Hand-over note after the visit to the body shop

The customer spot-welds car bodies and wants a floor-mounted, six-axis industrial robot arm to carry the welding guns and to do heavy handling between stations. Lifting by hand and fixed welders no longer keep up. We expect to build 800 arms a year.

**Work**
- Payload 120 kg, with its centre of mass up to 150 mm ahead of the tool flange and 100 mm off the flange's axis.
- Reach at least 2,500 mm, from the swing axis to the wrist centre. Swing at least 270 degrees.
- Speed of each axis, moving alone: swing 100, shoulder 110, elbow 100, wrist roll 210, bend 150 and twist 210 degrees a second.
- Repeatability 0.5 mm.
- With the wrist straight, the arm must enter a 360 mm square body opening to a depth of 1 m.

**Place**
- Plinth 1,100 mm square. Its eight M20 studs stand 56 mm high at (±296, ±386) and (±386, ±296) mm from the swing axis. Two 16 mm pins stand 405 mm behind the axis, 240 mm to each side.
- No wider than 1,400 mm across the shoulder, as arms stand side by side.
- No more than 2,000 kg, for the hall's hoist.
- Weld spatter, 5 to 40 °C, three shifts.

**Connections**
- Tool flange to ISO 9409-1-125-6-M10.
- 200 V three-phase, 12 kW, from a separate control cabinet. All lines plug in at the base.
- Compressed air at 6 bar and 24 V signals for the gun, brought to the upper part of the arm.
- If power fails, the arm must hold its load. It must still know its position after a four-week shutdown.

**Making**
We and our regular suppliers cover plastics and rubber moulding, forging, fabrication and welding, sheet work, sand, die and investment casting, extrusion, turning, milling, grinding, gear cutting, heat treatment, spring making, wood patterns and painting.

**Design reasoning**

**What the load asks of each axis**

The payload's centre lies 305 + 150 mm ahead of the wrist centre and 100 mm to the side, so 466 mm away. That asks 120 × 9.81 × 0.466 = 549 N m of roll and bend. I estimate 80 to 100 N m more for the wrist's own weight. Twist needs 120 × 9.81 × 0.1 = 118 N m.

The shoulder is the hard axis. I estimate 305 kg from the elbow onward. With the payload, on a 1,050 mm arm leaning 72 degrees, that gives 425 × 9.81 × 1.05 × sin 72° = 4.2 kN m. The arm, link and balancers bring it to about 5.4 kN m.

**Keeping the elbow's drive off the arm**

A motor at the elbow is simple and leaves shoulder and elbow independent. But motor and reducer weigh 84 kg, which adds 84 × 9.81 × 1.05 × sin 72° = 0.8 kN m to the worst axis. So both main drives sit on the shoulder line. One turns the lower arm; the other turns a 560 mm crank, whose link moves the forearm's tail. The price is that the two ranges depend on each other: the controller must keep arm and crank 25 to 160 degrees apart.

At 160 degrees the link's lever is shortest. The drive's 12 kN m peak then loads the link with 12 / (0.56 × sin 160°) = 63 kN, or about 21 MPa in its solid 58 × 54 mm section.

Weight and payload ask about 2.5 kN m of the elbow drive with the load at the flange, and 0.19 more for its overhang. Two cast steel weights on the crank offset the forearm.

**Balancing the shoulder**

A reducer rated 4,900 N m cannot carry 5.4 kN m continuously. A counterweight 0.5 m behind the shoulder would need about 770 kg to give 3.6 kN m, which breaks the mass limit. Two spring cans, about 70 kg together, do the same.

Each can pulls between a turret lug 255 mm above the shoulder and a pin 860 mm up the arm. At 72 degrees it has stretched from 605 to 818 mm. Its nested springs, 25 N/mm together with 1.7 kN preload, then pull 7.0 kN on a 255 mm lever. Two cans give 3.6 kN m. The most left for the drive, at a middling lean, is about 2.3 kN m.

**A wrist that enters the body**

A wrist motor with its cap is 415 mm long, so it cannot lie across a wrist that passes a 360 mm opening. Three of them near the forearm's nose would also ask 48 × 9.81 × 1.2 = 565 N m more of the elbow. They go behind the elbow, where they help to balance it.

Roll passes through a 106 mm steel tube, bend through a hollow 35 mm shaft inside it, and twist through a 20 mm shaft inside that. Unsupported, the thin shaft would whirl near 1,000 rpm, below its working 1,470 rpm. Two oil-filled bushes at the thirds of its length steady it.

The aluminium forearm grows 11 × 10⁻⁶ × 980 × 30 = 0.3 mm more than the steel tube over 30 K. The nose bearing therefore floats 0.6 mm back and 1 mm forward.

**Gearing for speed and for 0.5 mm**

A spur pair as the swing's last stage, with 0.24 mm of tooth play at 138 mm radius, would let the wrist wander 4.9 mm at full reach. Ahead of a 36:1 reducer the same play counts for 0.14 mm. So every axis ends in a bought cycloidal reducer with its own main bearings.

Main motors give 38 N m at stall and wrist motors 12 N m. Before losses:
- Swing, 138:1: 5,240 N m, limited to 3,100 by the reducer. An overrun at full speed and reach carries about 4 kJ, which means 2,600 kg m². The 7,800 N m peak brings that to speed in 0.6 s at best.
- Shoulder and elbow, 161:1: 6,120 N m, limited to 4,800.
- Roll, 84:1, and bend, 117:1: 1,010 and 1,400 N m, both limited to 780.
- Twist, 84:1: 1,010 N m, rated at 400.

**Castings, and what turns inside them**

At 800 a year, patterns suit the large hollow pieces, so they are sand-cast and milled, with 1 degree of draft and 3 mm of machining stock. Base and swing table are grey iron. Turret, arm, crank, link and wrist housing are ductile iron. Elbow housing, gear case, forearm and tilting body are aluminium A356, because the lower arm carries their weight.

The arm is a box of 164 × 316 mm. At the 12 kN m peak its plain section sees about 25 MPa.

Spur gears are hobbed from case-hardening steel and carburised. Pins and journals are turned and ground. Covers are laser-cut or turned, and the motors' encoder caps are moulded. Flank grinding, ageing to T6 and spring peening are sent out.

**Stopping an overrun**

Polyurethane buffers meet arm, crank and linkage one degree past their ranges, each sized for 1.9 kJ. On the swing axis, a plate post with a 30 × 80 mm neck bends instead. In plate 80 mm thick, S355 yields at 325 MPa. The neck's plastic moment is then 325 × 80 × 30² / 4 = 5.9 kN m, so 4 kJ bends it 39 degrees at most, and nearer 30 as the steel hardens. It is then replaced.

**Cables through the swing axis**

A motor on the swing axis would block the middle, and leads outside would wrap round the base. The motor stands to one side and drives a centre gear, and all the arm's lines rise through a 70 mm pipe. About 1.1 m of bundle takes the 150 degrees each way. The wrist's leads, the air hose and the gun's signals climb inside the lower arm to the forearm's tail, where the tool outlet sits. Each lead ends at the base in its own module, small enough to pass the pipe.

**Building and servicing it**

The order is base, swing reducer, centre gear with pipe, table, motor and turret. Arm and crank are slung together between the turret's cheeks, and the reducers enter from outside. Their outputs are bolted first and their cases last, so that they settle on the arm's centre. Shoulder motors, elbow housing, link, forearm, gears and wrist follow, then weights, balancers and harness.

Shoulder and wrist motors come off from outside; the swing motor is reached through the front cover. A motor takes its brake with it, so arm and crank each need a locking pin into the turret, sized for the full load without springs. This need is missed. At the hubs' radius of 150 mm the pins would carry 5.4 / 0.15 = 36 kN and 2.7 / 0.15 = 18 kN; their places, the bosses round their holes and the room for both in motion must be worked out before the design is released. For a wrist motor the gun comes off first, and the wrist is lowered onto a padded trestle and strapped to it. Held 0.2 m ahead of the bend axis, its own weight asks 100 / 0.2 = 500 N; the trestle is to come with the arm and bear 2 kN, and must still be designed before release. Battery cells are changed with the cabinet on but the fence's gate locked open, which cuts the supply to motors and brakes; a capacitor bridges a short break.

**Check against the brief**

- Payload: met on static torque at every axis.
- Reach: met, 300 + 1,050 × sin 72° + 1,509 = 2,808 mm. Swing: met, 300 degrees.
- Speeds: the gearing allows them for each axis alone, at 2,300 to 2,950 of 3,000 rpm. But raising the full load at full reach and speed asks 2.69 × 1.75 = 4.7 kW of the elbow's 4.5 kW motor, a load held out to one side asks 0.64 × 3.67 = 2.3 kW of the roll's 1.8 kW motor, and full motor torque ends below full speed. Gear losses use up what shoulder (2.3 × 1.92 = 4.4 kW) and bend (0.64 × 2.62 = 1.7 kW) have left. These are lasting ratings, though, and the elbow's whole range takes only 135 / 100 = 1.4 s, a half turn of the roll 180 / 210 = 0.9 s. With a fifth lost in the gears, the elbow's motor must give 2,690 / (161 × 0.8) = 21 N m and the roll's 640 / (84 × 0.8) = 9.5 N m, below their 38 and 12 N m at stall. So full speed under full load is not yet shown and counts as missed: before release the torque curves of these four motors must cover it. Any that falls short needs a stronger motor; mass, width and the 12 kW must then be worked out again. Full speed under load and cycle times are still to be tested. With all wrist axes adding up, twist would need (42 × 35 + 35 + 25) × 2 = 3,060 rpm, so the controller must hold it back by 2%.
- Repeatability: to be tested.
- Body opening: met, 320 × 274 mm over the grease nipples.
- Plinth: met, except for the fit on its pins. The foot is 890 mm square and the connector panel reaches 469 mm behind the axis. The studs fit, with 4 mm of play in their holes. The pin holes are in the right places, but a fit on both pins is not shown: they are two round 16 H7 holes, 480 mm apart, with only the general tolerance between them. Before release that spacing needs a close tolerance, matched to the plinth's, or one hole must become a slot.
- Width: met, 1,224 mm over the cap screws.
- Mass: met on estimate. The groups add up to about 1,700 kg, which leaves the hoist 300 kg; the first arm must be weighed.
- Tool flange, 200 V supply, air and signals: met. The 12 kW is not shown: the swing's peak torque alone asks 7.8 × 1.75 = 13.6 kW if it is held up to full speed, before losses. The controller must cap the power of all axes together, or the customer must say what short peaks the supply can give; then it is to be tested on a real cycle.
- Holding the load: met. A 55 N m brake holds 8.9 kN m at the shoulder, even without springs, and a 15 N m brake at least 1.2 kN m at each wrist axis.
- Four-week shutdown: met, 2.5 Ah / 1 mA = 2,500 h.
- Spatter, temperature and three-shift life: to be tested.

Weak spots: buffer squeeze rests on handbook stiffness, and no casting has been poured to prove its risers and chills. The far weight passes the spring can by only about 12 mm at the end of the linkage buffer's stroke. Some cast-piece edges need deburring by hand. The model still lacks the locking pins for arm and crank, the trestle for the wrist and the close tolerance or slot for the plinth's pins, and it still has the motors rated above, not stronger ones.

design.py (build123d, millimetres) builds the pieces and their assembly, and ends with product, the parts list, where each made piece names the folder of its shop programs. Part 1 of 5:

FILE: design.py
"""Six-axis parallelogram robot, 120 kg payload. The arm points to -x; the crank is driven from -y, the lower arm from +y."""

import functools
import math
from types import SimpleNamespace as Sizes

from build123d import *


# ---------------------------------------------------------------- axes and pose
J2_FORWARD, J2_HEIGHT = 300, 1140
ARM_LENGTH, CRANK_LENGTH, LINK_Y = 1050, 560, -42
FOREARM_OFFSET, FOREARM_LENGTH, FLANGE_LENGTH = 295, 1480, 305
DIP, BEND = 24, 27  # forearm below level; wrist bent up from the forearm

# ---------------------------------------------------------------- shop sizes
DRAFT, STOCK, WALL, PRINT = 1, 3, 12, 40  # castings: degrees, machining stock, wall, length of core prints
SKIM = 2  # stock on the cast seats of screw heads
SHEET = 3
LEAD, EDGE, BREAK = 0.8, 0.5, 0.4  # lead-in of milled seats; chamfer of turned edges, and of milled edges that a hand meets
SLIP, PRESS, TIGHT = 0.04, 0.06, 0.03  # on the diameter: play of a pilot; interference of a pin, and of a keyed hub
CLOSE = 0.02  # on the diameter: play of a pilot that lines up gears or bearings
SEAT, LIGHT_SEAT = 0.04, 0.015  # on the diameter: interference of a large bearing ring or a bush, and of a small ball bearing
ZERO_HOLE = (6, 6)  # one on each side of a joint; at the axis's zero they stand in line and take a two-pin gauge
CLAMP_HOLE = 9  # tooling holes, by which a casting is screwed to its fixture; plugged flush afterwards
PITCH = {3: 0.5, 4: 0.7, 5: 0.8, 6: 1, 8: 1.25, 10: 1.5, 12: 1.75, 16: 2, 20: 2.5}
TAP_DRILL = {3: 2.5, 4: 3.3, 5: 4.2, 6: 5, 8: 6.8, 10: 8.5, 12: 10.2, 16: 14, 20: 17.5}
CLEARANCE = {3: 3.4, 4: 4.5, 5: 5.5, 6: 6.6, 8: 9, 10: 11, 12: 13.5, 16: 17.5, 20: 24}
HEAD = {3: 5.5, 4: 7, 5: 8.5, 6: 10, 8: 13, 10: 16, 12: 18, 16: 24, 20: 30}
COUNTERBORE = {4: 8, 5: 10, 6: 11, 8: 15, 10: 18, 12: 20, 16: 26, 20: 33}
KEY = {20: (6, 6, 3.5), 24: (8, 7, 4), 35: (10, 6, 2.5)}  # by shaft: width and height to DIN 6885, depth in the shaft (shallow on 35, for the hollow shaft)


def polar(r, angle):
    return r * math.cos(math.radians(angle)), r * math.sin(math.radians(angle))


def ring(count, d, first=0):
    return [polar(d / 2, first + 360 * k / count) for k in range(count)]


def corners(x, y, about=(0, 0)):
    return [(about[0] + i * x, about[1] + j * y) for i, j in ((1, 1), (-1, 1), (-1, -1), (1, -1))]


def pilot_size(d):
    """A pilot for that bore; the large ones have more play."""
    return d - (0.15 if d > 250 else 0.12 if d > 150 else SLIP)


def lean(height):
    """What the draft takes off over that height."""
    return height * math.tan(math.radians(DRAFT))


# ---------------------------------------------------------------- bought drives
# Motors: z = 0 on the flange, shaft toward -z. Rotor, brake and encoder sizes
MAIN_MOTOR = Sizes(flange=240, plate=22, flats=232, length=185, cap=75, pilot=114.3, shaft=35, reach=79, key=(-62, -22),
                   screw=12, bolts=corners(98, 98), rotor=128, brake=170, plug=Sizes(thread=40, pitch=1.5, d=54, height=100, spout=26, x=-24), signal_x=38, cap_bolts=ring(3, 76, 90))
WRIST_MOTOR = Sizes(flange=150, plate=18, flats=148, length=340, cap=75, pilot=110, shaft=24, reach=58, key=(-48, -18),
                    screw=8, bolts=corners(62, 62), rotor=70, brake=116, plug=Sizes(thread=23, pitch=1, d=30, height=50, spout=20, x=-22), signal_x=24, cap_bolts=ring(3, 76, 90))
END_SHIELDS, SHIELD_SEAM = (22, 64), 1.5  # behind the flange, and round the receptacles; the seams to the stator pack
CAP_WALL, CAP_SIDES, CAP_DRAFT, CAP_EDGE, CAP_ROUND = 3, 10, 2, 12, 4.5
MOTOR_GROOVE = (123, 131, 2.3)  # for the O-ring under a motor's flange
ENCODER_PLUG = Sizes(thread=17, pitch=1, d=22, height=50, spout=14)
PLUG_BACK, PLUG_SPOUT, SPOUT_DROP = 32, 45, 20

# Two-stage cycloidal reducers with their own main bearings and seals: z = 0 under the case's flange
J1_GEAR = Sizes(ratio=36, flange=(480, 30), body=(410, -40, 70), screw=12, bolts=ring(16, 446, 11.25), carrier=(365, -35, 77), pilot=(292, 77, 83),
                out_screw=12, out_bolts=[polar(165, a) for a in range(-150, 151, 20)], dowel=(12, 28), dowel_at=[(165, 0)], bore=112)
J2_GEAR = Sizes(ratio=161, flange=(325, 28), body=(270, -40, 52), screw=12, bolts=ring(16, 299, 11.25), carrier=(232, -51, 52), pilot=(120, -57, -51),
                out_screw=16, out_bolts=ring(12, 186, 15), dowel=(12, 28), dowel_at=[(93, 0)], bore=62)
J4_GEAR = Sizes(ratio=28, flange=(222, 18), body=(182, -25, 40), screw=8, bolts=ring(12, 203, 15), carrier=(150, -32, 42), pilot=(88, -37, -32),
                out_screw=10, out_bolts=ring(8, 126, 22.5), dowel=(8, 20), dowel_at=[(63, 0)], bore=62)
J5_GEAR = Sizes(ratio=32, flange=(222, 18), body=(182, -32, 34), screw=8, bolts=ring(12, 203, 15), carrier=(150, -38, 36), pilot=(104, -43, -38),
                out_screw=10, out_bolts=ring(8, 126, 22.5), dowel=(8, 20), dowel_at=[(63, 0)], bore=32)
J6_GEAR = Sizes(ratio=42, flange=(260, 45), body=(182, -15, 0), screw=8, bolts=ring(12, 230, 15), carrier=(140, -10, 62), pilot=(60, 62, 67),
                out_screw=8, out_bolts=ring(12, 102, 15), dowel=(6, 14), dowel_at=[(-51, 0)], bore=32)

# Bearings and seals: bore, outside, width
PIPE_BEARING, CRANK_BEARING = (80, 110, 16), (100, 150, 24)
ELBOW_BEARING, LINK_BEARING = (80, 125, 29), (40, 68, 19)
NOSE_BEARING, CHEEK_BEARING = (130, 165, 18), (95, 120, 13)
BEND_REAR_BEARING = BEND_FRONT_BEARING = (35, 62, 14)
TWIST_BEARING, CROSS_BEARING, IDLER_BEARING = (20, 42, 12), (20, 47, 20.6), (20, 47, 14)
ELBOW_SEAL, LINK_SEAL, NOSE_SEAL = (95, 115, 12), (50, 62, 7), (130, 160, 12)
PIPE_SEAL, CRANK_SEAL, CHEEK_SEAL = (80, 100, 10), (120, 150, 12), (100, 115, 9)
BEND_REAR_SEAL, BEND_FRONT_SEAL, TWIST_SEAL = (35, 55, 8), (35, 62, 7), (20, 26, 4)
HUB_COVER = (130, 12)
CRANK_RIB, CRANK_FLOAT = (118, 5), 1  # the rib of the crank bearing's inner ring shuts both rings in between the shoulders of crank and arm
IDLER_CLIP, IDLER_COLLAR = Sizes(groove=(49.5, 1.85), thick=1.75, back=4.4, gap=11, lug=6, eye=2.5), (56, 4)  # DIN 472 47x1.75, and the collar behind its groove

# Gears: module, teeth of the driver, teeth of the driven
J1_MESH, BEND_MESH, MITRE_MESH, CROSS_MESH = (3, 24, 92), (2.5, 26, 39), (2.5, 20, 20), (2, 32, 32)
WRIST_MESH = {4: (2.5, 30, 90), 5: (2.5, 35, 85), 6: (2.5, 40, 80)}  # the wheels get smaller toward the motors, so each pinion draws out past those behind it
BACKLASH = 0.12


def centres(mesh):
    return mesh[0] * (mesh[1] + mesh[2]) / 2


def tip(module, teeth):
    return module * (teeth + 2)


# ---------------------------------------------------------------- base and swing table
FOOT, FOOT_CORNER, FOOT_HEIGHT = 890, 90, 30
BASE_D, BASE_SHOULDER, BASE_TOP_D, BASE_TOP = 790, 300, 690, 355
BAY_WIDTH, BAY_REACH, BAY_TOP, BAY_WALL = 400, 436, 288, 10
RIB, RIB_REACH = 26, 535
ANCHORS, ANCHOR_STUD = corners(296, 386) + corners(386, 296), 56
EYEBOLTS, FOOT_PINS = corners(240, 405), [(405, 240), (405, -240)]  # M20 for the transport eyebolts; 16 H7 to the floor plate's pins
PANEL, PANEL_Z, PANEL_WINDOW, PANEL_THICK = (330, 210), 160, (280, 160), 6  # connector panel at the rear
PANEL_BOLTS = corners(153, 93) + [(0, 93), (0, -93)]
SOCKETS, SOCKET_CUT, SOCKET_BOLTS = [(-115, 0), (-62, 0), (-9, 0)], (38, 108), corners(16, 65)  # size 24B bulkhead housings
MODULE_BAY, MODULES = (29, 91), (3, 7)  # a socket takes three power or seven signal modules, one for each lead
EARTH_AT = (-153, 0)  # inside the base, beside the panel's window
BATTERY_AT, BATTERY_BOLTS, AIR_AT = (80, 50), corners(52, 22), (45, 0)
BOARD_AT, BOARD, BOARD_BOLTS, BOARD_POST = (82, -48), (100, 56, 1.6), corners(45, 23), 10
BOARD_INLET, BOARD_OUTLET, BOARD_HOLE = (0, -19), (-40, 0), 3.2
# In an overrun at full speed and reach (4 kJ) the post's neck yields at 85 to 125 kN and bends 30 degrees; the post is then renewed
POST_X, POST_HEIGHT, POST_THICK, POST_FOOT, POST_NECK, POST_HEAD = -368, 152, 80, (150, 30), (30, 80), (52, 104)
POST_BOLTS, POST_DOWELS, POST_DOWEL = corners(24, 48), [(22, 0), (-22, 0)], (16, 40)
TABLE_D, TABLE_BOTTOM, TABLE_TOP, TABLE_DECK = 610, 360, 535, 22
TABLE_HUB = BASE_TOP + J1_GEAR.carrier[2]
SKIRT_BAND, SKIRT_STEP = 55, 3
LUG_X, LUG_HALF, LUG_Z = 365, 40, 480
CENTRE_GEAR_Z, CENTRE_GEAR_BOLTS = 452, ring(6, 148)
PIPE_SEAT, PIPE_BORE, PIPE_BOLTS = TABLE_TOP - TABLE_DECK, 70, ring(4, 104, 45)  # the cable pipe's flange lies under the deck
PIPE_TAIL, PIPE_JOURNAL, PIPE_SHOULDER, PIPE_FLANGE, PIPE_PILOT, PIPE_NOSE = (77, 135), (PIPE_BEARING[0], 34.5), (86, 7.5), (120, 8), (88, 5), (86, 16)
PIPE_DROP, PIPE_RISE = PIPE_TAIL[1] + PIPE_JOURNAL[1] + PIPE_SHOULDER[1] + PIPE_FLANGE[1], PIPE_PILOT[1] + PIPE_NOSE[1]
TABLE_PORTS, TABLE_RIB, TABLE_PORT_DEPTH = {20: 496, -20: 456}, 26, 115  # angle and height of the grease inlet and drain, each through a rib

# ---------------------------------------------------------------- turret
TURRET_FRONT, TURRET_HALF, TURRET_TOP, TURRET_FOOT = -417, 235, 945, 24
COLUMN_R, COLUMN_TOP, HUMP_R = 288, 1240, 170
FRONT_FLOOR = (120, 15)  # length and thickness of the floor ahead of the J1 motor, where no screws hold it
CHEEK_GAP, HOUSING_R, HOUSING_FACE, REDUCER_SEAT, HOUSING_BORE = 212, 203, 330, 258, 328
DECK = [(-200, 964), (260, 700)]  # the slope between the cheeks
DECK_HOLE, DECK_THICK = (56, 84, 20), 16  # the wrist leads' way through the deck, and into and out of the lower arm
RIM_BOLTS, INNER_BOLTS = [polar(274, a) for a in range(-78, 79, 26)], [(x, s * y) for s in (1, -1) for x, y in ((-205, 180), (-110, 190))]
TURRET_BOLTS, ACCESS_HOLE = RIM_BOLTS + INNER_BOLTS, 34  # the driver reaches the inner screws through the deck
BUNDLE_CLAMP, BUNDLE_BOLTS = (104, 68, 40), [(43, 0), (-43, 0)]  # under the deck
TURRET_DOWELS = [polar(274, 65), polar(274, -65)]
TURRET_CLAMPS = [(-225, 45), (250, 50), (250, -30)]
FRONT_COVER, FRONT_Z, FRONT_WINDOW = (470, 400), 740, (390, 348)
FRONT_BOLTS = corners(215, 186) + [(215, 0), (-215, 0), (0, 186), (0, -186)]
WINDOW_AT, WINDOW, WINDOW_FRAME, WINDOW_BOLTS = (-280, 245, 668), (80, 80), 150, corners(50, 50)
HARNESS_PAD_AT, HARNESS_PAD, HARNESS_COVER, HARNESS_BOLTS = (-300, TURRET_HALF + 5, 845), (100, 160), (84, 144), corners(22, 60)
HARNESS_WINDOW, GROMMET_RISE, GROMMET_HOLE = (62, 96, 12), 20, 44  # the window passes a motor plug on its lead
PLATE_D, PLATE_HEIGHT, PLATE_BOLTS = 378, 20, ring(12, 357)
PLATE_COLLAR, PLATE_RECESS, PLATE_NOTCH = (298, 30), 20, 32  # the collar centres on the reducer's case, clear of the turret
PLATE_PORTS, PLATE_GROOVE = ring(4, 290), (333, 341, 2.3)  # grease ports and O-ring groove

# ---------------------------------------------------------------- stops of J2 and J3
# Each buffer is met one degree past its range, and takes an unbraked overrun at full speed and payload (1.9 kJ with the rotor) when it is squeezed by 43 to 47%.
# That takes 3 to 9 degrees, and ends before metal meets metal or a balancer's spring is solid
ARM_STOPS, CRANK_STOPS, LINKAGE_STOPS = (21, 163), (-26, 111), (24, 161)  # arm and crank above the level behind the shoulder; between the two
PAD, PAD_FOOT, PAD_BOLTS = (56, 200, 50), 8, [(0, 70), (0, -70)]
RAIL, RAIL_BOLTS = (44, 100, 70), [(0, 26), (0, -26)]
REAR_PAD, REAR_PAD_Y, SHELF = (80, 100, 90), 110, 22
RAIL_POCKET, POCKET_FLOOR = (68, 128, 12), 28  # leaves the deck's buffer room to bulge
ARM_ROOT, CRANK_BELLY = 85, 79  # from the middle lines of arm and crank to where the buffers meet them

# ---------------------------------------------------------------- lower arm, crank, link, balancers
ARM_DEPTH, ARM_HALF, HUB_R, HUB_NEAR = 164, 158, 150, -120
HUB_FACE = REDUCER_SEAT + J2_GEAR.carrier[1]
CRANK_STEP, TRACK_LEAD, CRANK_SEAL_GAP = (110, 2), 2.5, 4  # the inner ring's shoulder, and the lead-in of the seal's track behind it
CRANK_SHOULDER, CRANK_LUG = HUB_NEAR + CRANK_SEAL[2] + CRANK_SEAL_GAP, 244
HUB_MARKS = {1: 55, -1: 63}  # angles of the zero marks: on the arm's hub, and on the end of the crank's lug
BEAM_FOOT, BULKHEAD_Z, CROTCH_RIB_Z = 180, 204, 576  # bulkhead and rib lie behind the buffers
HUB_NOTCH = (104, 33)  # from the axis, and half its width: the rear link passes through the hub's shell as the linkage opens
FORK_GAP, EAR_R, EAR_FACE = 139, 116, 214
CROTCH = [(-42, 885), (88, 366)]  # the slope between the ears clears the tail and its leads up to 166 degrees
ARM_CLAMPS = [(x, z) for z in (245, 330, 420) for x in (40, -40)] + [(15, 520), (-40, 520), (-40, 660), (-45, 740)]
CRANK_GAP, CRANK_FACE, CRANK_HALF, CRANK_END, CRANK_INNER, CRANK_HUB, CRANK_WEB = 39, 91, 72, 810, -165, -128, -160
WEIGHT_BOLTS, WEIGHT_FACE, WEIGHT_SINK = [(660, 0), (780, 0)], 240, 27
WEIGHT_SEAT, WEIGHT_SEAT_X, WEIGHT_STAND = (176, 70), 720, {1: 61, -1: 10}
NEAR_WEIGHT = [(628, -98, 22), (850, -98, 30), (895, -52, 30), (900, 116, 30), (628, 66, 22)]
FAR_WEIGHT = [(628, -104, 22), (850, -104, 30), (895, -52, 30), (895, 205, 25), (760, 205, 90), (628, 105, 30)]
WEIGHT_EDGE, WEIGHT_DRAFT, WEIGHT_BEVEL = 10, 2, 50  # the bevel on the far weight's slope clears the balancer's can over the linkage buffer's whole stroke
LINK_SECTION, LINK_EYE, LINK_HALF = (58, 54), 50, 36
# cage: a taper bearing's cage stands out of its small end, so the sleeve is no larger than this for that length (the catalogue's da and Ca)
ELBOW_PIVOT = Sizes(bearing=ELBOW_BEARING, seal=ELBOW_SEAL, face=EAR_FACE, gap=FORK_GAP, y=0, seat=164, cage=(90, 6), throat=106, thread=(75, 2), nut=(98, 13),
                    cap=200, bolts=ring(6, 170), screw=6)
LINK_PIVOT = Sizes(bearing=LINK_BEARING, seal=LINK_SEAL, face=CRANK_FACE, gap=CRANK_GAP, y=LINK_Y, seat=55, cage=(46, 4), throat=55, thread=(35, 1.5), nut=(52, 8),
                   cap=104, bolts=ring(4, 86, 45), screw=5)
PIVOT_CAP, SEAL_SETBACK = 9, 1  # the seal lies that far behind the cage's room
BALANCER_Y, BALANCER_LOW, BALANCER_HIGH, BALANCER_FACE = 285, 255, 860, 265
CAN_D, CAN_BORE, CAN_LENGTH, CAN_THREAD, CAN_LID, CAN_PLUG = 194, 180, 465, (185, 2), 8, 16
EYE_R, EYE_SHANK, EYE_THICK, EYE_BUSH = 40, 55, 30, (30, 36, 30)
ROD_LENGTH, PISTON, PISTON_BORE, PISTON_DISH, PISTON_LAND = 430, 16, 18, (90, 16), 10
GUIDE_RING, PISTON_VENTS, CAN_PORT = (175, CAN_BORE - 0.1, 5.5), ring(12, 136), (0, 78)
GLAND_BUSH, ROD_BUFFER, HEAD_GRIP = (30, 36, 20), (90, 160), 13
# The springs are wound to opposite hands, shot-peened and preset; they work between 140 and 620 MPa, and keep EN 13906's gap to solid, over the whole stroke
OUTER_SPRING = Sizes(wire=15, outer=175, coils=7.5, free=465, fitted=402)
INNER_SPRING = Sizes(wire=11, outer=130, coils=10.5, free=475, fitted=398)

# ---------------------------------------------------------------- elbow and forearm: x runs back from the elbow
ELBOW_HALF, BODY_HALF, TAIL_TOP, TAIL_BOTTOM = 135, 118, 132, -44
ELBOW_BOSS, ELBOW_BORE, ELBOW_SHRINK = 52, 90, 0.09
KNEE, KNEE_R = (-8, TAIL_TOP), 35  # where the tail meets the body
KNEE_THICK, KNEE_WALL, KNEE_REACH, KNEE_WEB = 22, 20, 85, 16  # the walls are thicker round it, and the tail's far wall runs on inside as a web
BELLY, BELLY_SLOPE, BELLY_WINDOW = -82, [(-70, -82), (-188, 62)], (130, 100, 14)
BARREL_R, BARREL_RIM, BARREL_FRONT, BARREL_BORE, J4_SEAT = 126, 135, -215, 224, -62
BARREL_BOLTS, BARREL_CLAMPS = ring(12, 246), [polar(121, a) for a in range(225, 316, 30)]
BARREL_RIB, GUSSETS, GUSSET = 97, 4, (12, 95)  # the ribs along the barrel run on over the forearm's flange as gussets
ELBOW_MOUNTS = [(x, z) for x in (-140, -90) for z in (60, 100, 140)]  # M10, for the user's valves
TUBE_BOSSES, TUBE_BOSS_TOP = (210, 630), 106  # M8, for hose brackets
TUBE_D, TUBE_WALL, TUBE_END, TUBE_PILOT, TUBE_FLANGE, COLLAR_D = 188, 9, -1195, 200, 22, 202
TUBE_SEATS = (ring(len(BARREL_BOLTS), 288), 60)
NOSE_BOLTS = ring(6, 185)
NOSE_SPIGOT, NOSE_SEAT = (170, 13), 14  # the nose ring's spigot, and the depth at which the bearing's seat begins
CASE_BACK, CASE_SLAB, CASE_FRONT, DIAMOND, DIAMOND_CUT, GEAR_PLATE = 145, 108, 18, 276, 154, 20
CASE_BOLTS = [(s * x, y) for s in (1, -1) for x, y in ((57, 202), (202, 57), (202, -57), (90, -143))]
CASE_DOWELS, CASE_PORTS = [(150, -109), (-130, 129)], [(-60, -110), (100, 100)]  # grease inlet and outlet
CASE_MOUNTS = [(0, 248), (103, 155)]
WHEEL_X = {4: 52, 5: 88, 6: 118}  # front of each wheel's teeth
WHEEL_WIDTH, PINION_BACK = 18, 158
J4_WHEEL_BOLTS, J4_HUB, PULLER_HOLES = ring(6, 84), 28, ring(2, 120, 90)
J4_INPUT_TOP = WHEEL_X[4] - J4_HUB - J4_SEAT
BEND_REAR_SEAT = 15  # from the face of the J4 wheel's hub
CONE_CLAMPS = {5: Sizes(shaft=35, seat=45, depth=8, nut=(58, 10), x=82), 6: Sizes(shaft=20, seat=30, depth=7, nut=(38, 9), x=124)}
ROLL_TUBE, ROLL_TUBE_X = (106, 90), (-1120, -140)
ROLL_SPIGOT, WELD_BEVEL, ROLL_FLANGE = (ROLL_TUBE[1] - 0.3, 30), (ROLL_TUBE[0], 7), 18  # the spigots back the seams' roots
BEND_SHAFT, TWIST_SHAFT, MITRE_TOE = (35, 25), 20, 19
SHAFT_LEADS, SHAFT_LEAD_ANGLE = {BEND_SHAFT[0]: 1.5, TWIST_SHAFT: 1.2}, 30  # lead-ins for the lip seals, to DIN 3760
SHAFT_BUSH, STEADY_BUSH, SPACER_TUBE = (TWIST_SHAFT, 26, 20), (TWIST_SHAFT + 0.1, BEND_SHAFT[1] - 0.3, 30), (22, 24, 482)
STEADY_GROOVE, STEADY_RINGS, STEADY_CORD, SPACER_PLAY = (22.6, 2.1), (6, 24), 1.5, 0.35
THRUST_WASHER, MITRE_SHIM = (TWIST_SHAFT + 0.2, 36, 1.5), (TWIST_SHAFT + 0.1, 28, 2.5)  # a washer at each end of the bend shaft locates the twist shaft; the shims set the mitre's backlash
BEND_SHAFT_X, TWIST_SHAFT_X = (48 - FOREARM_LENGTH, 100), (MITRE_TOE - FOREARM_LENGTH, CASE_BACK + TWIST_BEARING[2])
BEND_KEYS, TWIST_KEYS, KEY_LENGTH = (75 - FOREARM_LENGTH, 68), (32 - FOREARM_LENGTH, 114), {35: 25, 20: 18}
TAIL_CLAMP_AT, TAIL_CLAMP_BOLTS, CLAMP_MIDDLE = (285, 20), [(38, 0), (-38, 0)], 18
BELLY_CLAMP_AT, LOOP_Y = (-4, -22), 84  # the leads' loop at the elbow lies beside the tail
OUTLET_X, OUTLET, OUTLET_BOLTS = 540, (60, 48, 34), [(0, 34), (0, -34)]  # air and signals for the tool
MAIN_LEADS, WRIST_LEADS, AIR_HOSE, LEAD_PITCH, GROMMET_PITCH = (16, 8), (11, 8), 10, 13, 18  # power and signal cables
# Where each lead lies in the bundle, by axis (7: the tool) and 0 for power or air, 1 for signals: x, y, diameter
WRIST_BUNDLE = {(axis, signal): ((signal - 0.5) * LEAD_PITCH, (1.5 - row) * LEAD_PITCH, AIR_HOSE if (axis, signal) == (7, 0) else WRIST_LEADS[signal])
                for row, axis in enumerate((5, 6, 4, 7)) for signal in (0, 1)}
BUNDLE = {(1, 0): (-21, 0, MAIN_LEADS[0]), (2, 0): (20, 8.5, MAIN_LEADS[0]), (3, 0): (20, -8.5, MAIN_LEADS[0]),
          (1, 1): (-17, -14, MAIN_LEADS[1]), (2, 1): (15.5, 21, MAIN_LEADS[1]), (3, 1): (15.5, -21, MAIN_LEADS[1]), **WRIST_BUNDLE}

# ---------------------------------------------------------------- wrist: x runs back from its centre
NECK_D, NECK_FLANGE, NECK_FACE, NECK_PILOT, NECK_BORE = 92, (130, 21), 215, 82, 72
NECK_SCREWS, NECK_CIRCLE, NECK_GRIP, NECK_SPLAY = 8, 106, 18, 12  # the screws lean outward, so that a straight driver passes the drum
SLEEVE_RING_X, SLEEVE_GROOVE, SLEEVE_CORD = 185, (68, 3.3), 2.5
SLEEVE_SCREW_X, SLEEVE_BAND = 150, (71, 8)  # the set screw bears in a shallow band, so that its burr is clear of the bore
NOSE_TRACK = NOSE_SEAL[0] - 0.2  # the bearing slides over the seal's track to its own short seat
NOSE_LEAD = (NOSE_TRACK, TRACK_LEAD)
NECK_DOWEL, NECK_DOWEL_AT = (6, 14), [(56, 0)]
DRUM_R, DRUM_HALF = 75, 62
NOSE_RECESS, HUB_SCREW, BEVEL_WHEEL_BACK = 10, 7, 56
DISC_R, DISC_FACE, DISC_COVER, DISC_BOLTS, J5_SEAT = 137, 143, 14, ring(12, 247), 100
CHEEK_R, CHEEK_HALF, CHEEK_END, CHEEK_FACE, CHEEK_COVER, CHEEK_FLOOR, TILT_GAP = 90, 64, -178, 122, 15, 90, 66
CHEEK_BOLTS = [polar(77, a) for a in (-120, -72, -24, 24, 72, 120)] + [(x, y) for x in (-95, -155) for y in (50, -50)]
DISC_CLAMPS = [polar(123, a) for a in (-105, -15, 105)]
CHEEK_DOWELS, CHEEK_MOUNTS, DISC_VENTS = [(77, 0), (-125, 51)], [(-155, y) for y in (-26, 0, 26)], ring(2, 130)
CHEEK_STOCK = 9  # cast proud of the bell, so that the body lies on the cheek in its first set-up
CHEEK_FLOAT, CHEEK_KEEPERS = 0.5, [polar(65, 180 + a) for a in (22, -22)]  # the cheek bearing's outer ring floats: the J5 reducer alone locates the body
BRIDGE_HALF, BELL_R, J6_SEAT = 92, 130, 222
BRIDGE_ROOM, BRIDGE_ROOM_Y = (74, 130, 18, -155), (-80, 64)  # length, height, corner and middle; its sides. It cores out the bridge's corners to an even wall
TRUNNION_PILOT, TRUNNION_BOLTS, KEEPERS, MITRE_BACK = 56, ring(6, 80), ring(2, 58, 90), 44
CROSS_X = -2 * centres(CROSS_MESH)
CROSS_GEAR_Y, CROSS_GEAR_WIDTH, BEND_PINION_BACK, PINION_SPAN = 98, 18, 102, 96
IDLER_SHOULDER = 2
IDLER_Y = CROSS_GEAR_Y + IDLER_SHOULDER
FACE_RING, FACE_RING_BOLTS = (256, 10), ring(6, 230)
TOOL_D, TOOL_BOLTS, TOOL_PIN, TOOL_PILOT = 160, ring(6, 125, 30), (62.5, 0), 80  # ISO 9409-1-125-6-M10
TOOL_THICK = FLANGE_LENGTH - J6_SEAT - J6_GEAR.carrier[2]

X, Y, Z = Vector(1, 0, 0), Vector(0, 1, 0), Vector(0, 0, 1)
CENTRE = [(0, 0)]
SIDES = (1, -1)
UP = (Align.CENTER, Align.CENTER, Align.MIN)


def level(z, way=1, x=0, y=0):
    """A face square to z that looks up (1) or down (-1)."""
    return Plane((x, y, z), X, Z * way)


def flank(side, y, x=0, z=0):
    """A face at side * y that looks out to that side."""
    return Plane((x, side * y, z), X, Y * side)


def end(x, way=1, z=0):
    """A face square to x that looks back (1) or forward (-1)."""
    return Plane((x, 0, z), Y * way, X * way)


def seen(side, points):
    """Points (x, z) as a flank on that side has them."""
    return [(x, -side * z) for x, z in points]


def slope(line, run, y):
    """A face on a slope through two points (x, z), that far down it."""
    start, finish = (Vector(x, y, z) for x, z in line)
    down = (finish - start).normalized()
    return Plane(start + down * run, Y, down.cross(Y))


def beneath(line, run):
    """The point (x, z) on the inside of a sloping wall, that far down it."""
    inside = slope(line, run, 0).offset(-DECK_THICK).origin
    return inside.X, inside.Z


def radial(plane, r, angle, z):
    """A face on a cylinder about the plane's normal, looking outward."""
    return Plane(plane.location * Plane((*polar(r, angle), z), Z, (*polar(1, angle), 0)).location)


def splayed(joint):
    """A face square to each neck screw, where it crosses the joint; they look forward."""
    return [Plane(joint.location * Rot(0, 0, angle) * Pos(NECK_CIRCLE / 2, 0, 0) * Rot(0, NECK_SPLAY, 0)) for angle in NECK_ANGLES]


def buffer_seat(angle, r, beside, y, turn=0):
    """A face that looks at a line from the shoulder at that angle: r along the line, and beside it (anticlockwise)."""
    (x, z), (u, w) = polar(r, angle), polar(beside, angle + 90)
    return Plane(Plane((x + u - J2_FORWARD, y, z + w + J2_HEIGHT), Y, (-u, 0, -w)).location * Rot(0, 0, turn))


def side_view(plane, *local):
    """A point of a face, as (x, z)."""
    at = plane.from_local_coords(local)
    return at.X, at.Z


CHIN_FACE, LEDGE_FACE = buffer_seat(ARM_STOPS[1], 208, ARM_ROOT + PAD[2], 0, 90), buffer_seat(ARM_STOPS[1], 190, ARM_ROOT + PAD[2], -186)
REAR_PAD_FACE = buffer_seat(ARM_STOPS[0], 215, -ARM_ROOT - REAR_PAD[2], REAR_PAD_Y, 90)
DECK_PAD_FACE, CROTCH_PAD_FACE = buffer_seat(CRANK_STOPS[0], 330, -CRANK_BELLY - RAIL[2], -108), slope(CROTCH, 275, -106)
CRANK_PAD_FACE = Plane(Rot(0, 90 - LINKAGE_STOPS[0], 0) * slope(CROTCH, 335, LINK_Y + 65).offset(RAIL[2]).location * Rot(180, 0, 0))
BUNDLE_FACE, CROTCH_FACE = slope(DECK, 70, 0), slope(CROTCH, 220, LOOP_Y)
TABLE_PORT_FACES = [radial(Plane.XY, TABLE_D / 2 - lean(TABLE_TOP + STOCK - z), angle, z) for angle, z in TABLE_PORTS.items()]
DRUM_PORT, BELL_PORT = level(-DRUM_R, -1), level(-BRIDGE_HALF, -1, -140)  # grease outlets of J5 and of the cross gears
PANEL_FACE = Plane((BAY_REACH - lean(PANEL_Z), 0, PANEL_Z), Y, (1, 0, lean(1)))
LUG_FACES = [Plane((LUG_X, s * (LUG_HALF - lean(TABLE_TOP + STOCK - LUG_Z)), LUG_Z), X, (0, s, -lean(1))) for s in SIDES]
J1_MOTOR_FACE = Plane((-centres(J1_MESH), 0, TABLE_TOP), -Y, Z)
FRONT_FACE = end(TURRET_FRONT, -1, FRONT_Z)
WINDOW_FACE = Plane(WINDOW_AT, X, Y)
HARNESS_FACES = [Plane((HARNESS_PAD_AT[0], side * HARNESS_PAD_AT[1], HARNESS_PAD_AT[2]), -X * side, Y * side) for side in SIDES]
NECK_ANGLES = [360 * (k + 0.5) / NECK_SCREWS for k in range(NECK_SCREWS)]
SLEEVE_SCREW_FACE = level(-NECK_D / 2, -1, SLEEVE_SCREW_X)
WRIST_MOTOR_ANGLES = {4: (0, 135), 5: (180, 225), 6: (90, 135)}  # round the forearm's axis, and about its own
WRIST_MOTOR_FACES = {axis: Plane((*polar(centres(WRIST_MESH[axis]), at), GEAR_PLATE), (*polar(1, turn), 0), Z) for axis, (at, turn) in WRIST_MOTOR_ANGLES.items()}
TAIL_CLAMP_FACE = Plane((*TAIL_CLAMP_AT, TAIL_BOTTOM + lean(TAIL_CLAMP_AT[1])), X, (0, lean(1), -1))
BELLY_CLAMP_FACE = Plane((*BELLY_CLAMP_AT, BELLY - lean(BELLY_CLAMP_AT[1])), (0, -1, lean(1)), (0, -lean(1), -1))
OUTLET_FACE = Plane((OUTLET_X, LINK_Y, TAIL_TOP + lean(LINK_Y)), X, (0, -lean(1), 1))


# ================================================================ sketches and features
# Each feature works on the open BuildPart. Those that a machine cuts are listed in CUTS, with their sizes.
CUTS = []


def outline(points):
    """A face through corners (x, y) or (x, y, radius)."""
    spots, runs = [Vector(*p[:2]) for p in points], []
    for k, point in enumerate(points):
        here, radius = spots[k], point[2] if len(point) > 2 else 0
        back, on = (spots[k - 1] - here).normalized(), (spots[(k + 1) % len(spots)] - here).normalized()
        half = math.acos(max(-1, back.dot(on))) / 2
        leg = radius / math.tan(half)
        runs.append([here + back * leg, here + (back + on).normalized() * (radius / math.sin(half) - radius), here + on * leg] if radius else [here])
    edges = []
    for run, following in zip(runs, runs[1:] + runs[:1]):
        edges += [Edge.make_three_point_arc(*run)] if len(run) > 1 else []
        edges += [Edge.make_line(run[-1], following[0])] if (run[-1] - following[0]).length > 1e-6 else []
    face = Face(Wire(edges))
    return face if face.normal_at().Z > 0 else outline(points[::-1])


def belt(circles):
    """The face inside a belt laid anticlockwise round circles (x, y, radius)."""
    normals, edges = [], []
    for (x, y, r), (u, v, q) in zip(circles, circles[1:] + circles[:1]):
        normals.append(math.degrees(math.atan2(v - y, u - x) - math.acos((r - q) / math.hypot(u - x, v - y))))
    for k, (x, y, r) in enumerate(circles):
        first, sweep, (u, v, q) = normals[k - 1], (normals[k] - normals[k - 1]) % 360, circles[(k + 1) % len(circles)]
        arc = [Vector(x, y) + polar(r, first + sweep * t) for t in (0, 0.5, 1)]
        edges += [Edge.make_three_point_arc(*arc), Edge.make_line(arc[2], Vector(u, v) + polar(q, normals[k]))]
    return Face(Wire(edges))


def disc(r, x=0, y=0):
    return Face(Wire.make_circle(r, Plane((x, y, 0))))


def oblong(width, height, radius=0, x=0, y=0):
    return outline([(*p, radius) for p in corners(width / 2, height / 2, (x, y))])


def prism(face, z0, z1, plane=Plane.XY, mode=Mode.ADD):
    extrude(plane.offset(z0) * face, z1 - z0, plane.z_dir, mode=mode)


def across(face, y0, y1, mode=Mode.ADD):
    """A side view (x, z), extruded from y0 to y1."""
    prism(face, -y1, -y0, Plane.XZ, mode)


def tapered(face, plane, height, edge=0, draft=DRAFT):
    """A body that narrows from the plane over height (negative: behind the plane), with its far edge rounded."""
    way = plane.z_dir * math.copysign(1, height)
    with BuildPart() as body:
        extrude(plane * (face if height > 0 else -face), abs(height), way, taper=draft)
        if edge:
            fillet(body.faces().sort_by(Axis(plane.origin, way))[-1].edges(), edge)
    return body.part


def drafted(face, y0, y1, edge=0, plane=Plane.XZ):
    """A side view (x, z) from y0 to y1, drafted both ways from the parting at y = 0."""
    halves = [tapered(face, plane, -y, edge) for y in (y0, y1) if y]
    return halves[0].fuse(halves[1]) if halves[1:] else halves[0]


def spun(points, plane=Plane.XY):
    """A profile (radius, height[, corner radius]) revolved about the plane's normal."""
    return plane * Solid.revolve(Plane.XZ * outline(points), 360, Axis.Z)


def blend(part, body, radius):
    """Adds a body, with a fillet where it meets what is there."""
    add(body)
    fillet(part.edges(Select.NEW), radius)


def remove(tool, plane, points=CENTRE):
    with Locations(*[plane.location * Pos(*p) for p in points]):
        add(tool, mode=Mode.SUBTRACT)


def faced(plane, d, hole=0, over=STOCK + 1, at=CENTRE):
    """A round face or spot face; hole: the opening that it runs round."""
    remove(Solid.make_cylinder(d / 2, over), plane, at)
    CUTS.append(Sizes(kind="face", plane=plane, at=at, d=d, inner=hole, top=over, bottom=0, fit=False))


def spigot(plane, d, height, outer, lead=LEAD):
    """A face out to the diameter outer, round a pilot that stands on it."""
    r = pilot_size(d) / 2
    remove(spun([(r, 0), (outer / 2, 0), (outer / 2, height), (r - lead, height), (r, height - lead)]), plane)
    CUTS.append(Sizes(kind="spigot", plane=plane, at=CENTRE, d=outer, inner=2 * r, top=height, bottom=0, fit=True, lead=lead))


def bored(plane, d, depth, cored=0, fit=True, at=CENTRE):
    """A bore from a hole of the diameter cored; a seat (fit) has a lead-in."""
    mouth = [(d / 2, -LEAD), (d / 2 + LEAD, 0)] if fit else [(d / 2, 0)]
    remove(spun([(0, 0), (0, -depth), (d / 2, -depth), *mouth]), plane, at)
    CUTS.append(Sizes(kind="bore", plane=plane, at=at, d=d, inner=cored, top=0, bottom=-depth, fit=fit, lead=LEAD))


def led_in(plane, d):
    """The lead-in of a seat that is bored from the other side."""
    remove(spun([(0, 0), (0, -LEAD), (d / 2, -LEAD), (d / 2 + LEAD, 0)]), plane)
    CUTS.append(Sizes(kind="lead", plane=plane, at=CENTRE, d=d, top=0, bottom=-WALL, lead=LEAD))


def broken(piece, plane, mouths=None, beyond=-math.inf):
    """Breaks the rim of the milled face round that plane's origin, as far as it lies beyond an x, and the mouths of its holes of that diameter."""
    face = piece.faces().filter_by(plane).filter_by(lambda f: Face(f.outer_wire()).is_inside(plane.origin, 0.01)).sort_by(SortBy.AREA)[-1]
    edges = [edge for edge in face.outer_wire().edges() if (edge @ 0.5).X > beyond]
    edges += [edge for edge in face.edges().filter_by(GeomType.CIRCLE) if round(2 * edge.radius, 2) == mouths]
    if len(edges) == 1:
        remove(spun([(edges[0].radius - BREAK, 0), (edges[0].radius + BREAK, 0), (edges[0].radius + BREAK, -2 * BREAK)]), plane)
    else:
        chamfer(edges, BREAK)
    CUTS.append(Sizes(kind="break", plane=plane, face=face, edges=edges))


def eased(plane, at, d):
    """Breaks the mouths of recesses in a cast face."""
    remove(spun([(0, 0), (d / 2 + BREAK, 0), (d / 2 - BREAK, -2 * BREAK), (0, -2 * BREAK)]), plane, at)
    CUTS.extend(Sizes(kind="lead", plane=plane, at=[p], d=d, top=0, bottom=-SKIM, lead=BREAK) for p in at)


def grooved(plane, inner, d, depth):
    remove(spun([(inner / 2, 0), (d / 2, 0), (d / 2, -depth), (inner / 2, -depth)]), plane)
    CUTS.append(Sizes(kind="groove", plane=plane, at=CENTRE, d=d, inner=inner, top=0, bottom=-depth, fit=False))


def milled(plane, width, height, radius, top=STOCK + 1, bottom=0, band=None):
    """A flat or a pocket; band: how far in from its rim there is metal."""
    prism(oblong(width, height, radius), bottom, top, plane, Mode.SUBTRACT)
    CUTS.append(Sizes(kind="flat", plane=plane, at=CENTRE, width=width, height=height, radius=radius, top=top, bottom=bottom, band=band))


def drill_point(d):
    return d / 2 / math.tan(math.radians(59))


def drilled(plane, at, d, depth, ream=False, clamp=False):
    """Holes with their full diameter to depth; clamp: the fixture's screws go through them."""
    remove(spun([(0, 0), (0, -depth - drill_point(d)), (d / 2, -depth), (d / 2, 0)]), plane, at)
    CUTS.append(Sizes(kind="hole", plane=plane, at=at, d=d, depth=depth, tap=0, ream=ream, clamp=clamp))


def tapped(plane, at, size, length, clamp=False, sunk=False):
    """Tapped holes that take a screw to that length; those that stay open are countersunk."""
    core, thread = TAP_DRILL[size], length + 2 * PITCH[size]
    depth = thread + 2 * PITCH[size]
    mouth = [(size / 2, -EDGE), (size / 2 + EDGE, 0)] if sunk else [(size / 2, 0)]
    remove(spun([(0, 0), (0, -depth - drill_point(core)), (core / 2, -depth), (core / 2, -thread), (size / 2, -thread), *mouth]), plane, at)
    CUTS.append(Sizes(kind="hole", plane=plane, at=at, d=core, depth=depth, tap=size, thread=thread, ream=False, clamp=clamp, sunk=sunk))


def counterbored(plane, at, size, depth, sink=None):
    """Clearance holes for cap screws whose heads lie sink below the face."""
    drilled(plane, at, CLEARANCE[size], depth)
    bored(plane, COUNTERBORE[size], sink or size + 1, CLEARANCE[size], False, at)


def back_faced(plane, at, d, hole, depth):
    """Spot faces on the far side of a wall, cut through their holes."""
    remove(Solid.make_cylinder(d / 2, STOCK + 1), plane.offset(-depth - STOCK - 1), at)
    CUTS.append(Sizes(kind="back", plane=plane, at=at, d=d, inner=hole, top=-depth, bottom=-depth - STOCK - 1))


def rim_faced(plane, at, d, depth):
    """Screw seats on the far side of a flange, each cut by a disc that comes in from the rim to one of the points."""
    remove(Solid.make_cylinder(d / 2, STOCK + 1), plane.offset(-depth - STOCK - 1), at)
    CUTS.append(Sizes(kind="rim", plane=plane, at=at, d=d, top=-depth, bottom=-depth - STOCK - 1))


def tooling_holes(plane, at, depth):
    """Drilled in the raw casting, with a recess that keeps the fixture's screws under the face to be cut; the next piece covers them"""
    for d, deep in ((COUNTERBORE[8], STOCK + 7), (CLAMP_HOLE, STOCK + depth + 1)):
        drilled(plane.offset(STOCK), at, d, deep, clamp=True)


def zero_mark(plane, at=CENTRE):
    drilled(plane, at, *ZERO_HOLE, ream=True)


def dowel_hole(plane, at, size):
    """Takes half of a dowel (diameter, length)."""
    drilled(plane, at, size[0], size[1] / 2 + 2, ream=True)


def stepped(steps, start, way, bevels=()):
    """Corners (radius, z) of steps (diameter, length[, pitch]), with the edges chamfered: way 1 outside, -1 in a bore.
    bevels: each a diameter and its larger chamfer."""
    points, z = [], start
    for k, (d, length, *pitch) in enumerate(steps):
        drops = [way * (d - steps[j][0]) / 2 if 0 <= j < len(steps) else d for j in (k - 1, k + 1)]
        edge = 0.7 * pitch[0] if pitch and way > 0 else next((size for at, size in bevels if abs(d - at) < 1), EDGE)
        points += [(d / 2 - way * edge, z), (d / 2, z + edge)] if drops[0] > edge else [(d / 2, z)]
        z += length
        points += [(d / 2, z - edge), (d / 2 - way * edge, z)] if drops[1] > edge else [(d / 2, z)]
    return points


def turned(outside, bore=(), start=0, bevels=()):
    """A turned body along z from steps (diameter, length[, pitch of a thread])."""
    skin = stepped(outside, start, 1, bevels)
    hole = stepped(bore, start, -1) if bore else [(0, start), (0, skin[-1][1])]
    revolve(Plane.XZ * outline(skin + hole[::-1]), Axis.Z)
    CUTS.append(Sizes(kind="turn", outside=outside, bore=bore, start=start, bevels=bevels))


def ring_groove(outer, d, width, z):
    """A groove round a turned body, down to the diameter d, with its middle at z."""
    prism(disc(outer / 2 + 1) - disc(d / 2), z - width / 2, z + width / 2, mode=Mode.SUBTRACT)
    CUTS.append(Sizes(kind="ring groove", outer=outer, d=d, width=width, z=z))


def bore_groove(bore, d, width, z):
    """A groove in a turned bore, out to the diameter d, with its middle at z."""
    prism(disc(d / 2), z - width / 2, z + width / 2, mode=Mode.SUBTRACT)
    CUTS.append(Sizes(kind="bore groove", bore=bore, d=d, width=width, z=z))


def plate(face, thickness):
    """A blank cut from sheet or plate."""
    prism(face, 0, thickness)
    CUTS.append(Sizes(kind="plate", face=face, thickness=thickness))


def flank_of_tooth(module, count, backlash):
    """(radius, half the tooth's angle) up one involute flank, pressure angle 20 degrees."""
    pitch = module * count / 2
    base, root = pitch * math.cos(math.radians(20)), pitch - 1.25 * module

    def involute(r):
        angle = math.acos(min(base / r, 1))
        return math.tan(angle) - angle

    radii = [root + 2.25 * module * k / 6 for k in range(7)]
    return [(r, math.degrees((math.pi * module / 2 - backlash) / (2 * pitch) + involute(pitch) - involute(r))) for r in radii]


def toothed(module, count, z0, z1):
    """Cuts spur teeth into the blank, with a tooth on +x."""
    side, edges, step = flank_of_tooth(module, count, BACKLASH), [], 360 / count
    for k in range(count):
        rise, fall = [polar(r, k * step - a) for r, a in side], [polar(r, k * step + a) for r, a in side[::-1]]
        peak = polar(side[-1][0] + module / 2, k * step)
        edges += [Edge.make_spline([Vector(p) for p in rise]), Edge.make_line(rise[-1], peak), Edge.make_line(peak, fall[0]),
                  Edge.make_spline([Vector(p) for p in fall]), Edge.make_line(fall[-1], polar(side[0][0], (k + 1) * step - side[0][1]))]
    prism(Face(Wire.make_circle(side[-1][0] + module), [Wire(edges)]), z0, z1, mode=Mode.SUBTRACT)
    CUTS.append(Sizes(kind="teeth", module=module, count=count, z0=z0, z1=z1))


def key_slot(shaft):
    """Width of a hub's keyway, and how far it reaches from the axis."""
    width, height, depth = KEY[shaft]
    return width, shaft / 2 - depth + height + 0.3


def keyway(shaft, z0, z1):
    """A hub's keyway, on +x."""
    width, reach = key_slot(shaft)
    prism(oblong(reach, width, 0, reach / 2), z0, z1, mode=Mode.SUBTRACT)
    CUTS.append(Sizes(kind="keyway", width=width, reach=reach, z0=z0, z1=z1))


def pointed(d, z0, z1):
    """The lead-in at each end of a long shaft."""
    lead = SHAFT_LEADS[d]
    for face in (level(z0, -1), level(z1)):
        remove(spun([(d / 2 - lead, 0), (d / 2 + lead, 0), (d / 2 + lead, -2 * lead / math.tan(math.radians(SHAFT_LEAD_ANGLE)))]), face)
        CUTS.extend(Sizes(kind="point", plane=Plane(face.origin, face.z_dir, X * side), at=CENTRE, d=d, lead=lead, angle=SHAFT_LEAD_ANGLE) for side in SIDES)


def key_face(shaft, z):
    return Plane((shaft / 2, 0, z), Z, X)


def keyseat(shaft, z, length):
    """A shaft's keyseat, on +x."""
    width, _, depth = KEY[shaft]
    milled(key_face(shaft, z), length, width, width / 2, 0, -depth)


def fitted_key(shaft, z0, z1):
    """The key that a bought shaft comes with."""
    width, height, depth = KEY[shaft]
    prism(oblong(z1 - z0, width, width / 2), -depth, height - depth, key_face(shaft, (z0 + z1) / 2))


def seal_face(pivot):
    """Where a pivot's seal ends toward its bearing."""
    return pivot.seat - pivot.cage[1] - SEAL_SETBACK


def pivot_seats(pivot, x, z, cored=0):
    """Both ears of a fork: cap face, taper bearing seat, seal seat and throat."""
    for side in SIDES:
        throat = seal_face(pivot) - pivot.seal[2]
        face, seat, behind = (flank(side, y + side * pivot.y, x, z) for y in (pivot.face, pivot.seat, throat))
        bored(face, pivot.bearing[1] - SEAT, pivot.face - pivot.seat, cored)
        bored(seat, pivot.seal[1], pivot.seat - throat, cored)
        bored(behind, pivot.throat, throat - pivot.gap + 1, cored, False)
        tapped(face, pivot.bolts, pivot.screw, 2 * pivot.screw)

# ================================================================ castings: skin as cast, room of the cores, machined piece
@functools.cache
def base_skin():
    half, cut = FOOT / 2, FOOT / 2 - FOOT_CORNER
    foot = [(x, y, 25) for x, y in ((half, cut), (cut, half), (-cut, half), (-half, cut), (-half, -cut), (-cut, -half), (cut, -half), (half, -cut))]
    with BuildPart() as skin:
        add(spun([(0, 0), (BASE_D / 2, 0), (BASE_D / 2 - lean(BASE_SHOULDER), BASE_SHOULDER, 6), (BASE_TOP_D / 2 + 8, BASE_SHOULDER + 6, 10),
                  (BASE_TOP_D / 2, BASE_TOP - 3, 10), (252, BASE_TOP - 3), (248, BASE_TOP + STOCK), (0, BASE_TOP + STOCK)]))
        for size in ((2 * BAY_REACH, BAY_WIDTH), (BAY_WIDTH, 2 * BAY_REACH)):
            blend(skin, tapered(oblong(*size, 16), Plane.XY, BAY_TOP - 4, 10), 6)
        add(tapered(oblong(150, 150, 20, POST_X + 20), level(BAY_TOP - 20), BASE_TOP + STOCK - BAY_TOP + 20))
        slope = spun([(0, 0), (RIB_REACH, 0), (RIB_REACH - 2, FOOT_HEIGHT + 4), (BASE_D / 2 - 12, BASE_SHOULDER - 8), (0, BASE_SHOULDER - 8)])
        rib = tapered(oblong(2 * RIB_REACH + 20, RIB + 6), Plane.XY, BASE_SHOULDER) & slope
        for angle in (45, 135):
            add(Rot(0, 0, angle) * rib)
        add(tapered(outline(foot), level(-STOCK), FOOT_HEIGHT + STOCK + 2, 5))
    return skin.part


@functools.cache
def base_room():
    """Open to the floor."""
    r, low = BASE_D / 2 - WALL + 2, -STOCK - PRINT
    with BuildPart() as room:
        add(spun([(0, low), (r + lean(-low), low), (r - lean(BASE_SHOULDER), BASE_SHOULDER - WALL, 6), (BASE_TOP_D / 2 - 4, BASE_SHOULDER - 6, 12),
                  (BASE_TOP_D / 2 - WALL, BASE_TOP - 19, 8), (262, BASE_TOP - 19, 6), (248, BASE_TOP - 36, 6), (J1_GEAR.body[0] / 2 - STOCK, BASE_TOP - 36),
                  (J1_GEAR.body[0] / 2 - STOCK - 2, BASE_TOP + PRINT), (0, BASE_TOP + PRINT)]))
        for size in ((2 * BAY_REACH, BAY_WIDTH), (BAY_WIDTH, 2 * BAY_REACH)):
            add(tapered(oblong(*[v - 2 * BAY_WALL for v in size], 10), level(low), BAY_TOP - 15 - low))
        prism(oblong(*PANEL_WINDOW, 15), -20, 1, PANEL_FACE)
        bracket = outline([(-BAY_REACH, 130), (POST_X + 62, BAY_TOP - 42, 20), (POST_X + 62, BASE_TOP), (-BAY_REACH, BASE_TOP)])
        across(bracket, -100, 100, Mode.SUBTRACT)  # carries the stop post; hollow between two ribs
        add(tapered(oblong(130, 124, 15, POST_X + 25), level(120), BASE_TOP - 170, 8))
    return room.part


def make_base():
    with BuildPart() as base:
        add(base_skin())
        add(base_room(), mode=Mode.SUBTRACT)
        milled(level(0, -1), FOOT + 4, FOOT + 4, 100, band=185)
        faced(level(BASE_TOP), 506, J1_GEAR.body[0] - 12)
        bored(level(BASE_TOP), J1_GEAR.body[0], 37, J1_GEAR.body[0] - 10)
        tapped(level(BASE_TOP), J1_GEAR.bolts, J1_GEAR.screw, 36)
        milled(level(BASE_TOP, 1, POST_X + 20), 154, 154, 12)
        tapped(level(BASE_TOP, 1, POST_X), POST_BOLTS, 16, 30)
        dowel_hole(level(BASE_TOP, 1, POST_X), POST_DOWELS, POST_DOWEL)
        faced(level(FOOT_HEIGHT), 42, at=ANCHORS + EYEBOLTS)
        drilled(level(FOOT_HEIGHT), ANCHORS, CLEARANCE[20], FOOT_HEIGHT + 1)
        tapped(PANEL_FACE, [*PANEL_BOLTS, EARTH_AT], 6, WALL)
        tapped(level(FOOT_HEIGHT), EYEBOLTS, 20, FOOT_HEIGHT, sunk=True)
        eased(level(FOOT_HEIGHT + SKIM), ANCHORS + EYEBOLTS, 42)
        broken(base, level(BASE_TOP, 1, POST_X))
        drilled(level(0, -1), FOOT_PINS, 16, FOOT_HEIGHT + 4, ream=True)
        zero_mark(end(BASE_TOP_D / 2 + 3, 1, BASE_TOP - 20))
    return base.part


def make_stop_post():
    """Cut from plate; y runs up from its seat."""
    (foot, sole), (neck, waist), (head, chin) = POST_FOOT, POST_NECK, POST_HEAD
    half = [(foot / 2, -STOCK, 0), (foot / 2, sole + 2, 4), (neck / 2, sole + 2, 10), (neck / 2, waist, 30), (head / 2, chin, 10), (head / 2, POST_HEIGHT, 6)]
    seat, top = flank(-1, 0, 0, POST_THICK / 2), flank(1, sole, 0, POST_THICK / 2)
    bolts, dowels = ([p[::-1] for p in points] for points in (POST_BOLTS, POST_DOWELS))
    with BuildPart() as post:
        plate(outline(half + [(-x, y, r) for x, y, r in half[::-1]]), POST_THICK)
        milled(seat, foot + 10, POST_THICK + 10, 10)
        faced(top, HEAD[16] + 1, at=bolts)
        drilled(seat, bolts, CLEARANCE[16], sole + 3)
        dowel_hole(seat, dowels, POST_DOWEL)
    return post.part


@functools.cache
def table_skin():
    top = level(TABLE_TOP + STOCK)
    with BuildPart() as skin:
        add(tapered(disc(TABLE_D / 2), top, TABLE_BOTTOM + SKIRT_BAND - TABLE_TOP - STOCK, 2))
        add(tapered(disc(TABLE_D / 2 - SKIRT_STEP), top, TABLE_BOTTOM - TABLE_TOP - STOCK, 3))
        add(tapered(oblong(160, 310, 25, -260), top, -TABLE_DECK - STOCK, 4))
        add(tapered(oblong(120, 2 * LUG_HALF, 8, LUG_X - 25), top, -112, 4))
    return skin.part


@functools.cache
def table_room():
    """Inside the skirt, and the gear chamber inside the hub"""
    hub, deck, low, r, pad = TABLE_HUB - STOCK, TABLE_TOP - TABLE_DECK, TABLE_BOTTOM - PRINT, TABLE_D / 2 - 10, PIPE_FLANGE[0] / 2
    with BuildPart() as room:
        add(spun([(0, low), (r - lean(deck - low), low), (r, deck, 8), (186, deck, 8), (184, hub), (143, hub), (143, hub + 14), (147, hub + 20), (147, deck, 6),
                  (pad + STOCK, deck), (pad, deck - STOCK), (0, deck - STOCK)]))
        add(tapered(disc(66, -centres(J1_MESH)) - disc(165), level(deck + 1), hub - deck - 1), mode=Mode.SUBTRACT)
        for angle in TABLE_PORTS:
            add(Rot(0, 0, angle) * tapered(oblong(130, TABLE_RIB, 0, 235), level(deck + 1), hub + 10 - deck), mode=Mode.SUBTRACT)
        add(tapered(oblong(60, 200, 0, 290), level(deck + 1), hub + 4 - deck), mode=Mode.SUBTRACT)  # backs the lug
        prism(disc(46, -centres(J1_MESH)), TABLE_HUB + 16, TABLE_TOP + STOCK)
        prism(disc(PIPE_PILOT[0] / 2 - STOCK), TABLE_HUB, TABLE_TOP + STOCK)
        for face in TABLE_PORT_FACES:
            prism(disc(6), -170, 10 - TABLE_PORT_DEPTH, face)
    return room.part


def make_swing_table():
    top, hub = level(TABLE_TOP), level(TABLE_HUB, -1)
    with BuildPart() as table:
        add(table_skin())
        add(table_room(), mode=Mode.SUBTRACT)
        faced(top, TABLE_D + 4)
        milled(level(TABLE_TOP, 1, -300), 90, 316, 12)
        milled(level(TABLE_TOP, 1, LUG_X - 16), 110, 2 * LUG_HALF + 6, 12)
        faced(hub, 376, 280)
        faced(hub, 140, at=[(-centres(J1_MESH), 0)])
        bored(hub, J1_GEAR.pilot[0], 17, 284)
        counterbored(top, J1_GEAR.out_bolts, J1_GEAR.out_screw, TABLE_TOP - TABLE_HUB + 1, 21)
        faced(level(PIPE_SEAT, -1), PIPE_FLANGE[0] + 10, PIPE_PILOT[0] - 10)
        bored(top, PIPE_PILOT[0] + 2, TABLE_DECK - PIPE_PILOT[1] - 2, PIPE_PILOT[0] - 2 * STOCK, False)
        bored(level(PIPE_SEAT, -1), PIPE_PILOT[0], PIPE_PILOT[1] + 3, PIPE_PILOT[0] - 2 * STOCK)
        counterbored(top, PIPE_BOLTS, 5, TABLE_DECK + 1)
        bored(J1_MOTOR_FACE, MAIN_MOTOR.pilot, 8, 90)
        tapped(J1_MOTOR_FACE, MAIN_MOTOR.bolts, MAIN_MOTOR.screw, TABLE_DECK)
        tapped(top, TURRET_BOLTS, 16, TABLE_DECK + 1)
        dowel_hole(hub, J1_GEAR.dowel_at, J1_GEAR.dowel)
        for face in TABLE_PORT_FACES:
            drilled(face, CENTRE, TAP_DRILL[10], TABLE_PORT_DEPTH)
            tapped(face, CENTRE, 10, 10)
        zero_mark(end(TABLE_D / 2 - SKIRT_STEP - lean(TABLE_TOP - TABLE_BOTTOM - 20), 1, TABLE_BOTTOM + 20))
        drilled(top, TURRET_DOWELS, 12, TABLE_DECK + 2, ream=True)
        for face in LUG_FACES:
            tapped(face, CENTRE, 10, 17)
        broken(table, top, beyond=TABLE_D / 2)
    return table.part


def shoulder_disc(r):
    return disc(r, -J2_FORWARD, J2_HEIGHT)


@functools.cache
def turret_skin():
    foot, lug = TABLE_TOP + TURRET_FOOT + 2, J2_HEIGHT + BALANCER_LOW
    chin = [(TURRET_FRONT, TURRET_TOP), (-330, TURRET_TOP), (-330, 1326), (-400, 1322, 60), (-495, 1275, 90), (-570, 1155, 30), (-570, 1060, 20)]
    with BuildPart() as skin:
        prism(disc(COLUMN_R), TABLE_TOP + 10, COLUMN_TOP + 80)
        add(drafted(outline([(-260, TABLE_TOP), (5, TABLE_TOP), (5, COLUMN_TOP, 50), (-260, COLUMN_TOP + 75)]), -COLUMN_R - 5, COLUMN_R + 5), mode=Mode.INTERSECT)
        add(spun([(0, TABLE_TOP - STOCK), (TABLE_D / 2, TABLE_TOP - STOCK), (TABLE_D / 2, foot + 5), (0, foot + 5)])
            & drafted(oblong(700, 200, 0, 0, foot - 95), -TABLE_D / 2 - 5, TABLE_D / 2 + 5))
        add(spun([(0, foot - 10), (246, foot - 10), (240, 612, 14), (HUMP_R + 4, 634, 14), (HUMP_R, 770, 30), (100, 835), (0, 900)]))
        add(drafted(outline([(TURRET_FRONT - 20, TABLE_TOP + 1), (-100, TABLE_TOP + 1), (-100, 1000), (TURRET_FRONT + 20, 1000), (TURRET_FRONT - 20, 940)]), -TURRET_HALF, TURRET_HALF, 4)
            & Solid.make_box(600, 600, 600, Plane((TURRET_FRONT, -300, 500))))
        add(drafted(outline(chin), -TURRET_HALF - 5, TURRET_HALF + 5, 8))
        add(drafted(shoulder_disc(HOUSING_R), -HOUSING_FACE - STOCK, HOUSING_FACE + STOCK, 6))
        add(drafted(belt([(-J2_FORWARD, J2_HEIGHT + 100, 74), (-J2_FORWARD, lug, 50)]), -BALANCER_FACE - STOCK, BALANCER_FACE + STOCK, 5))
        add(tapered(oblong(WINDOW_FRAME, WINDOW_FRAME, 22), WINDOW_FACE.offset(-20), 20, 4))
        for face in HARNESS_FACES:
            add(tapered(oblong(*HARNESS_PAD, 22), face.offset(-10), 10, 4))
    return skin.part
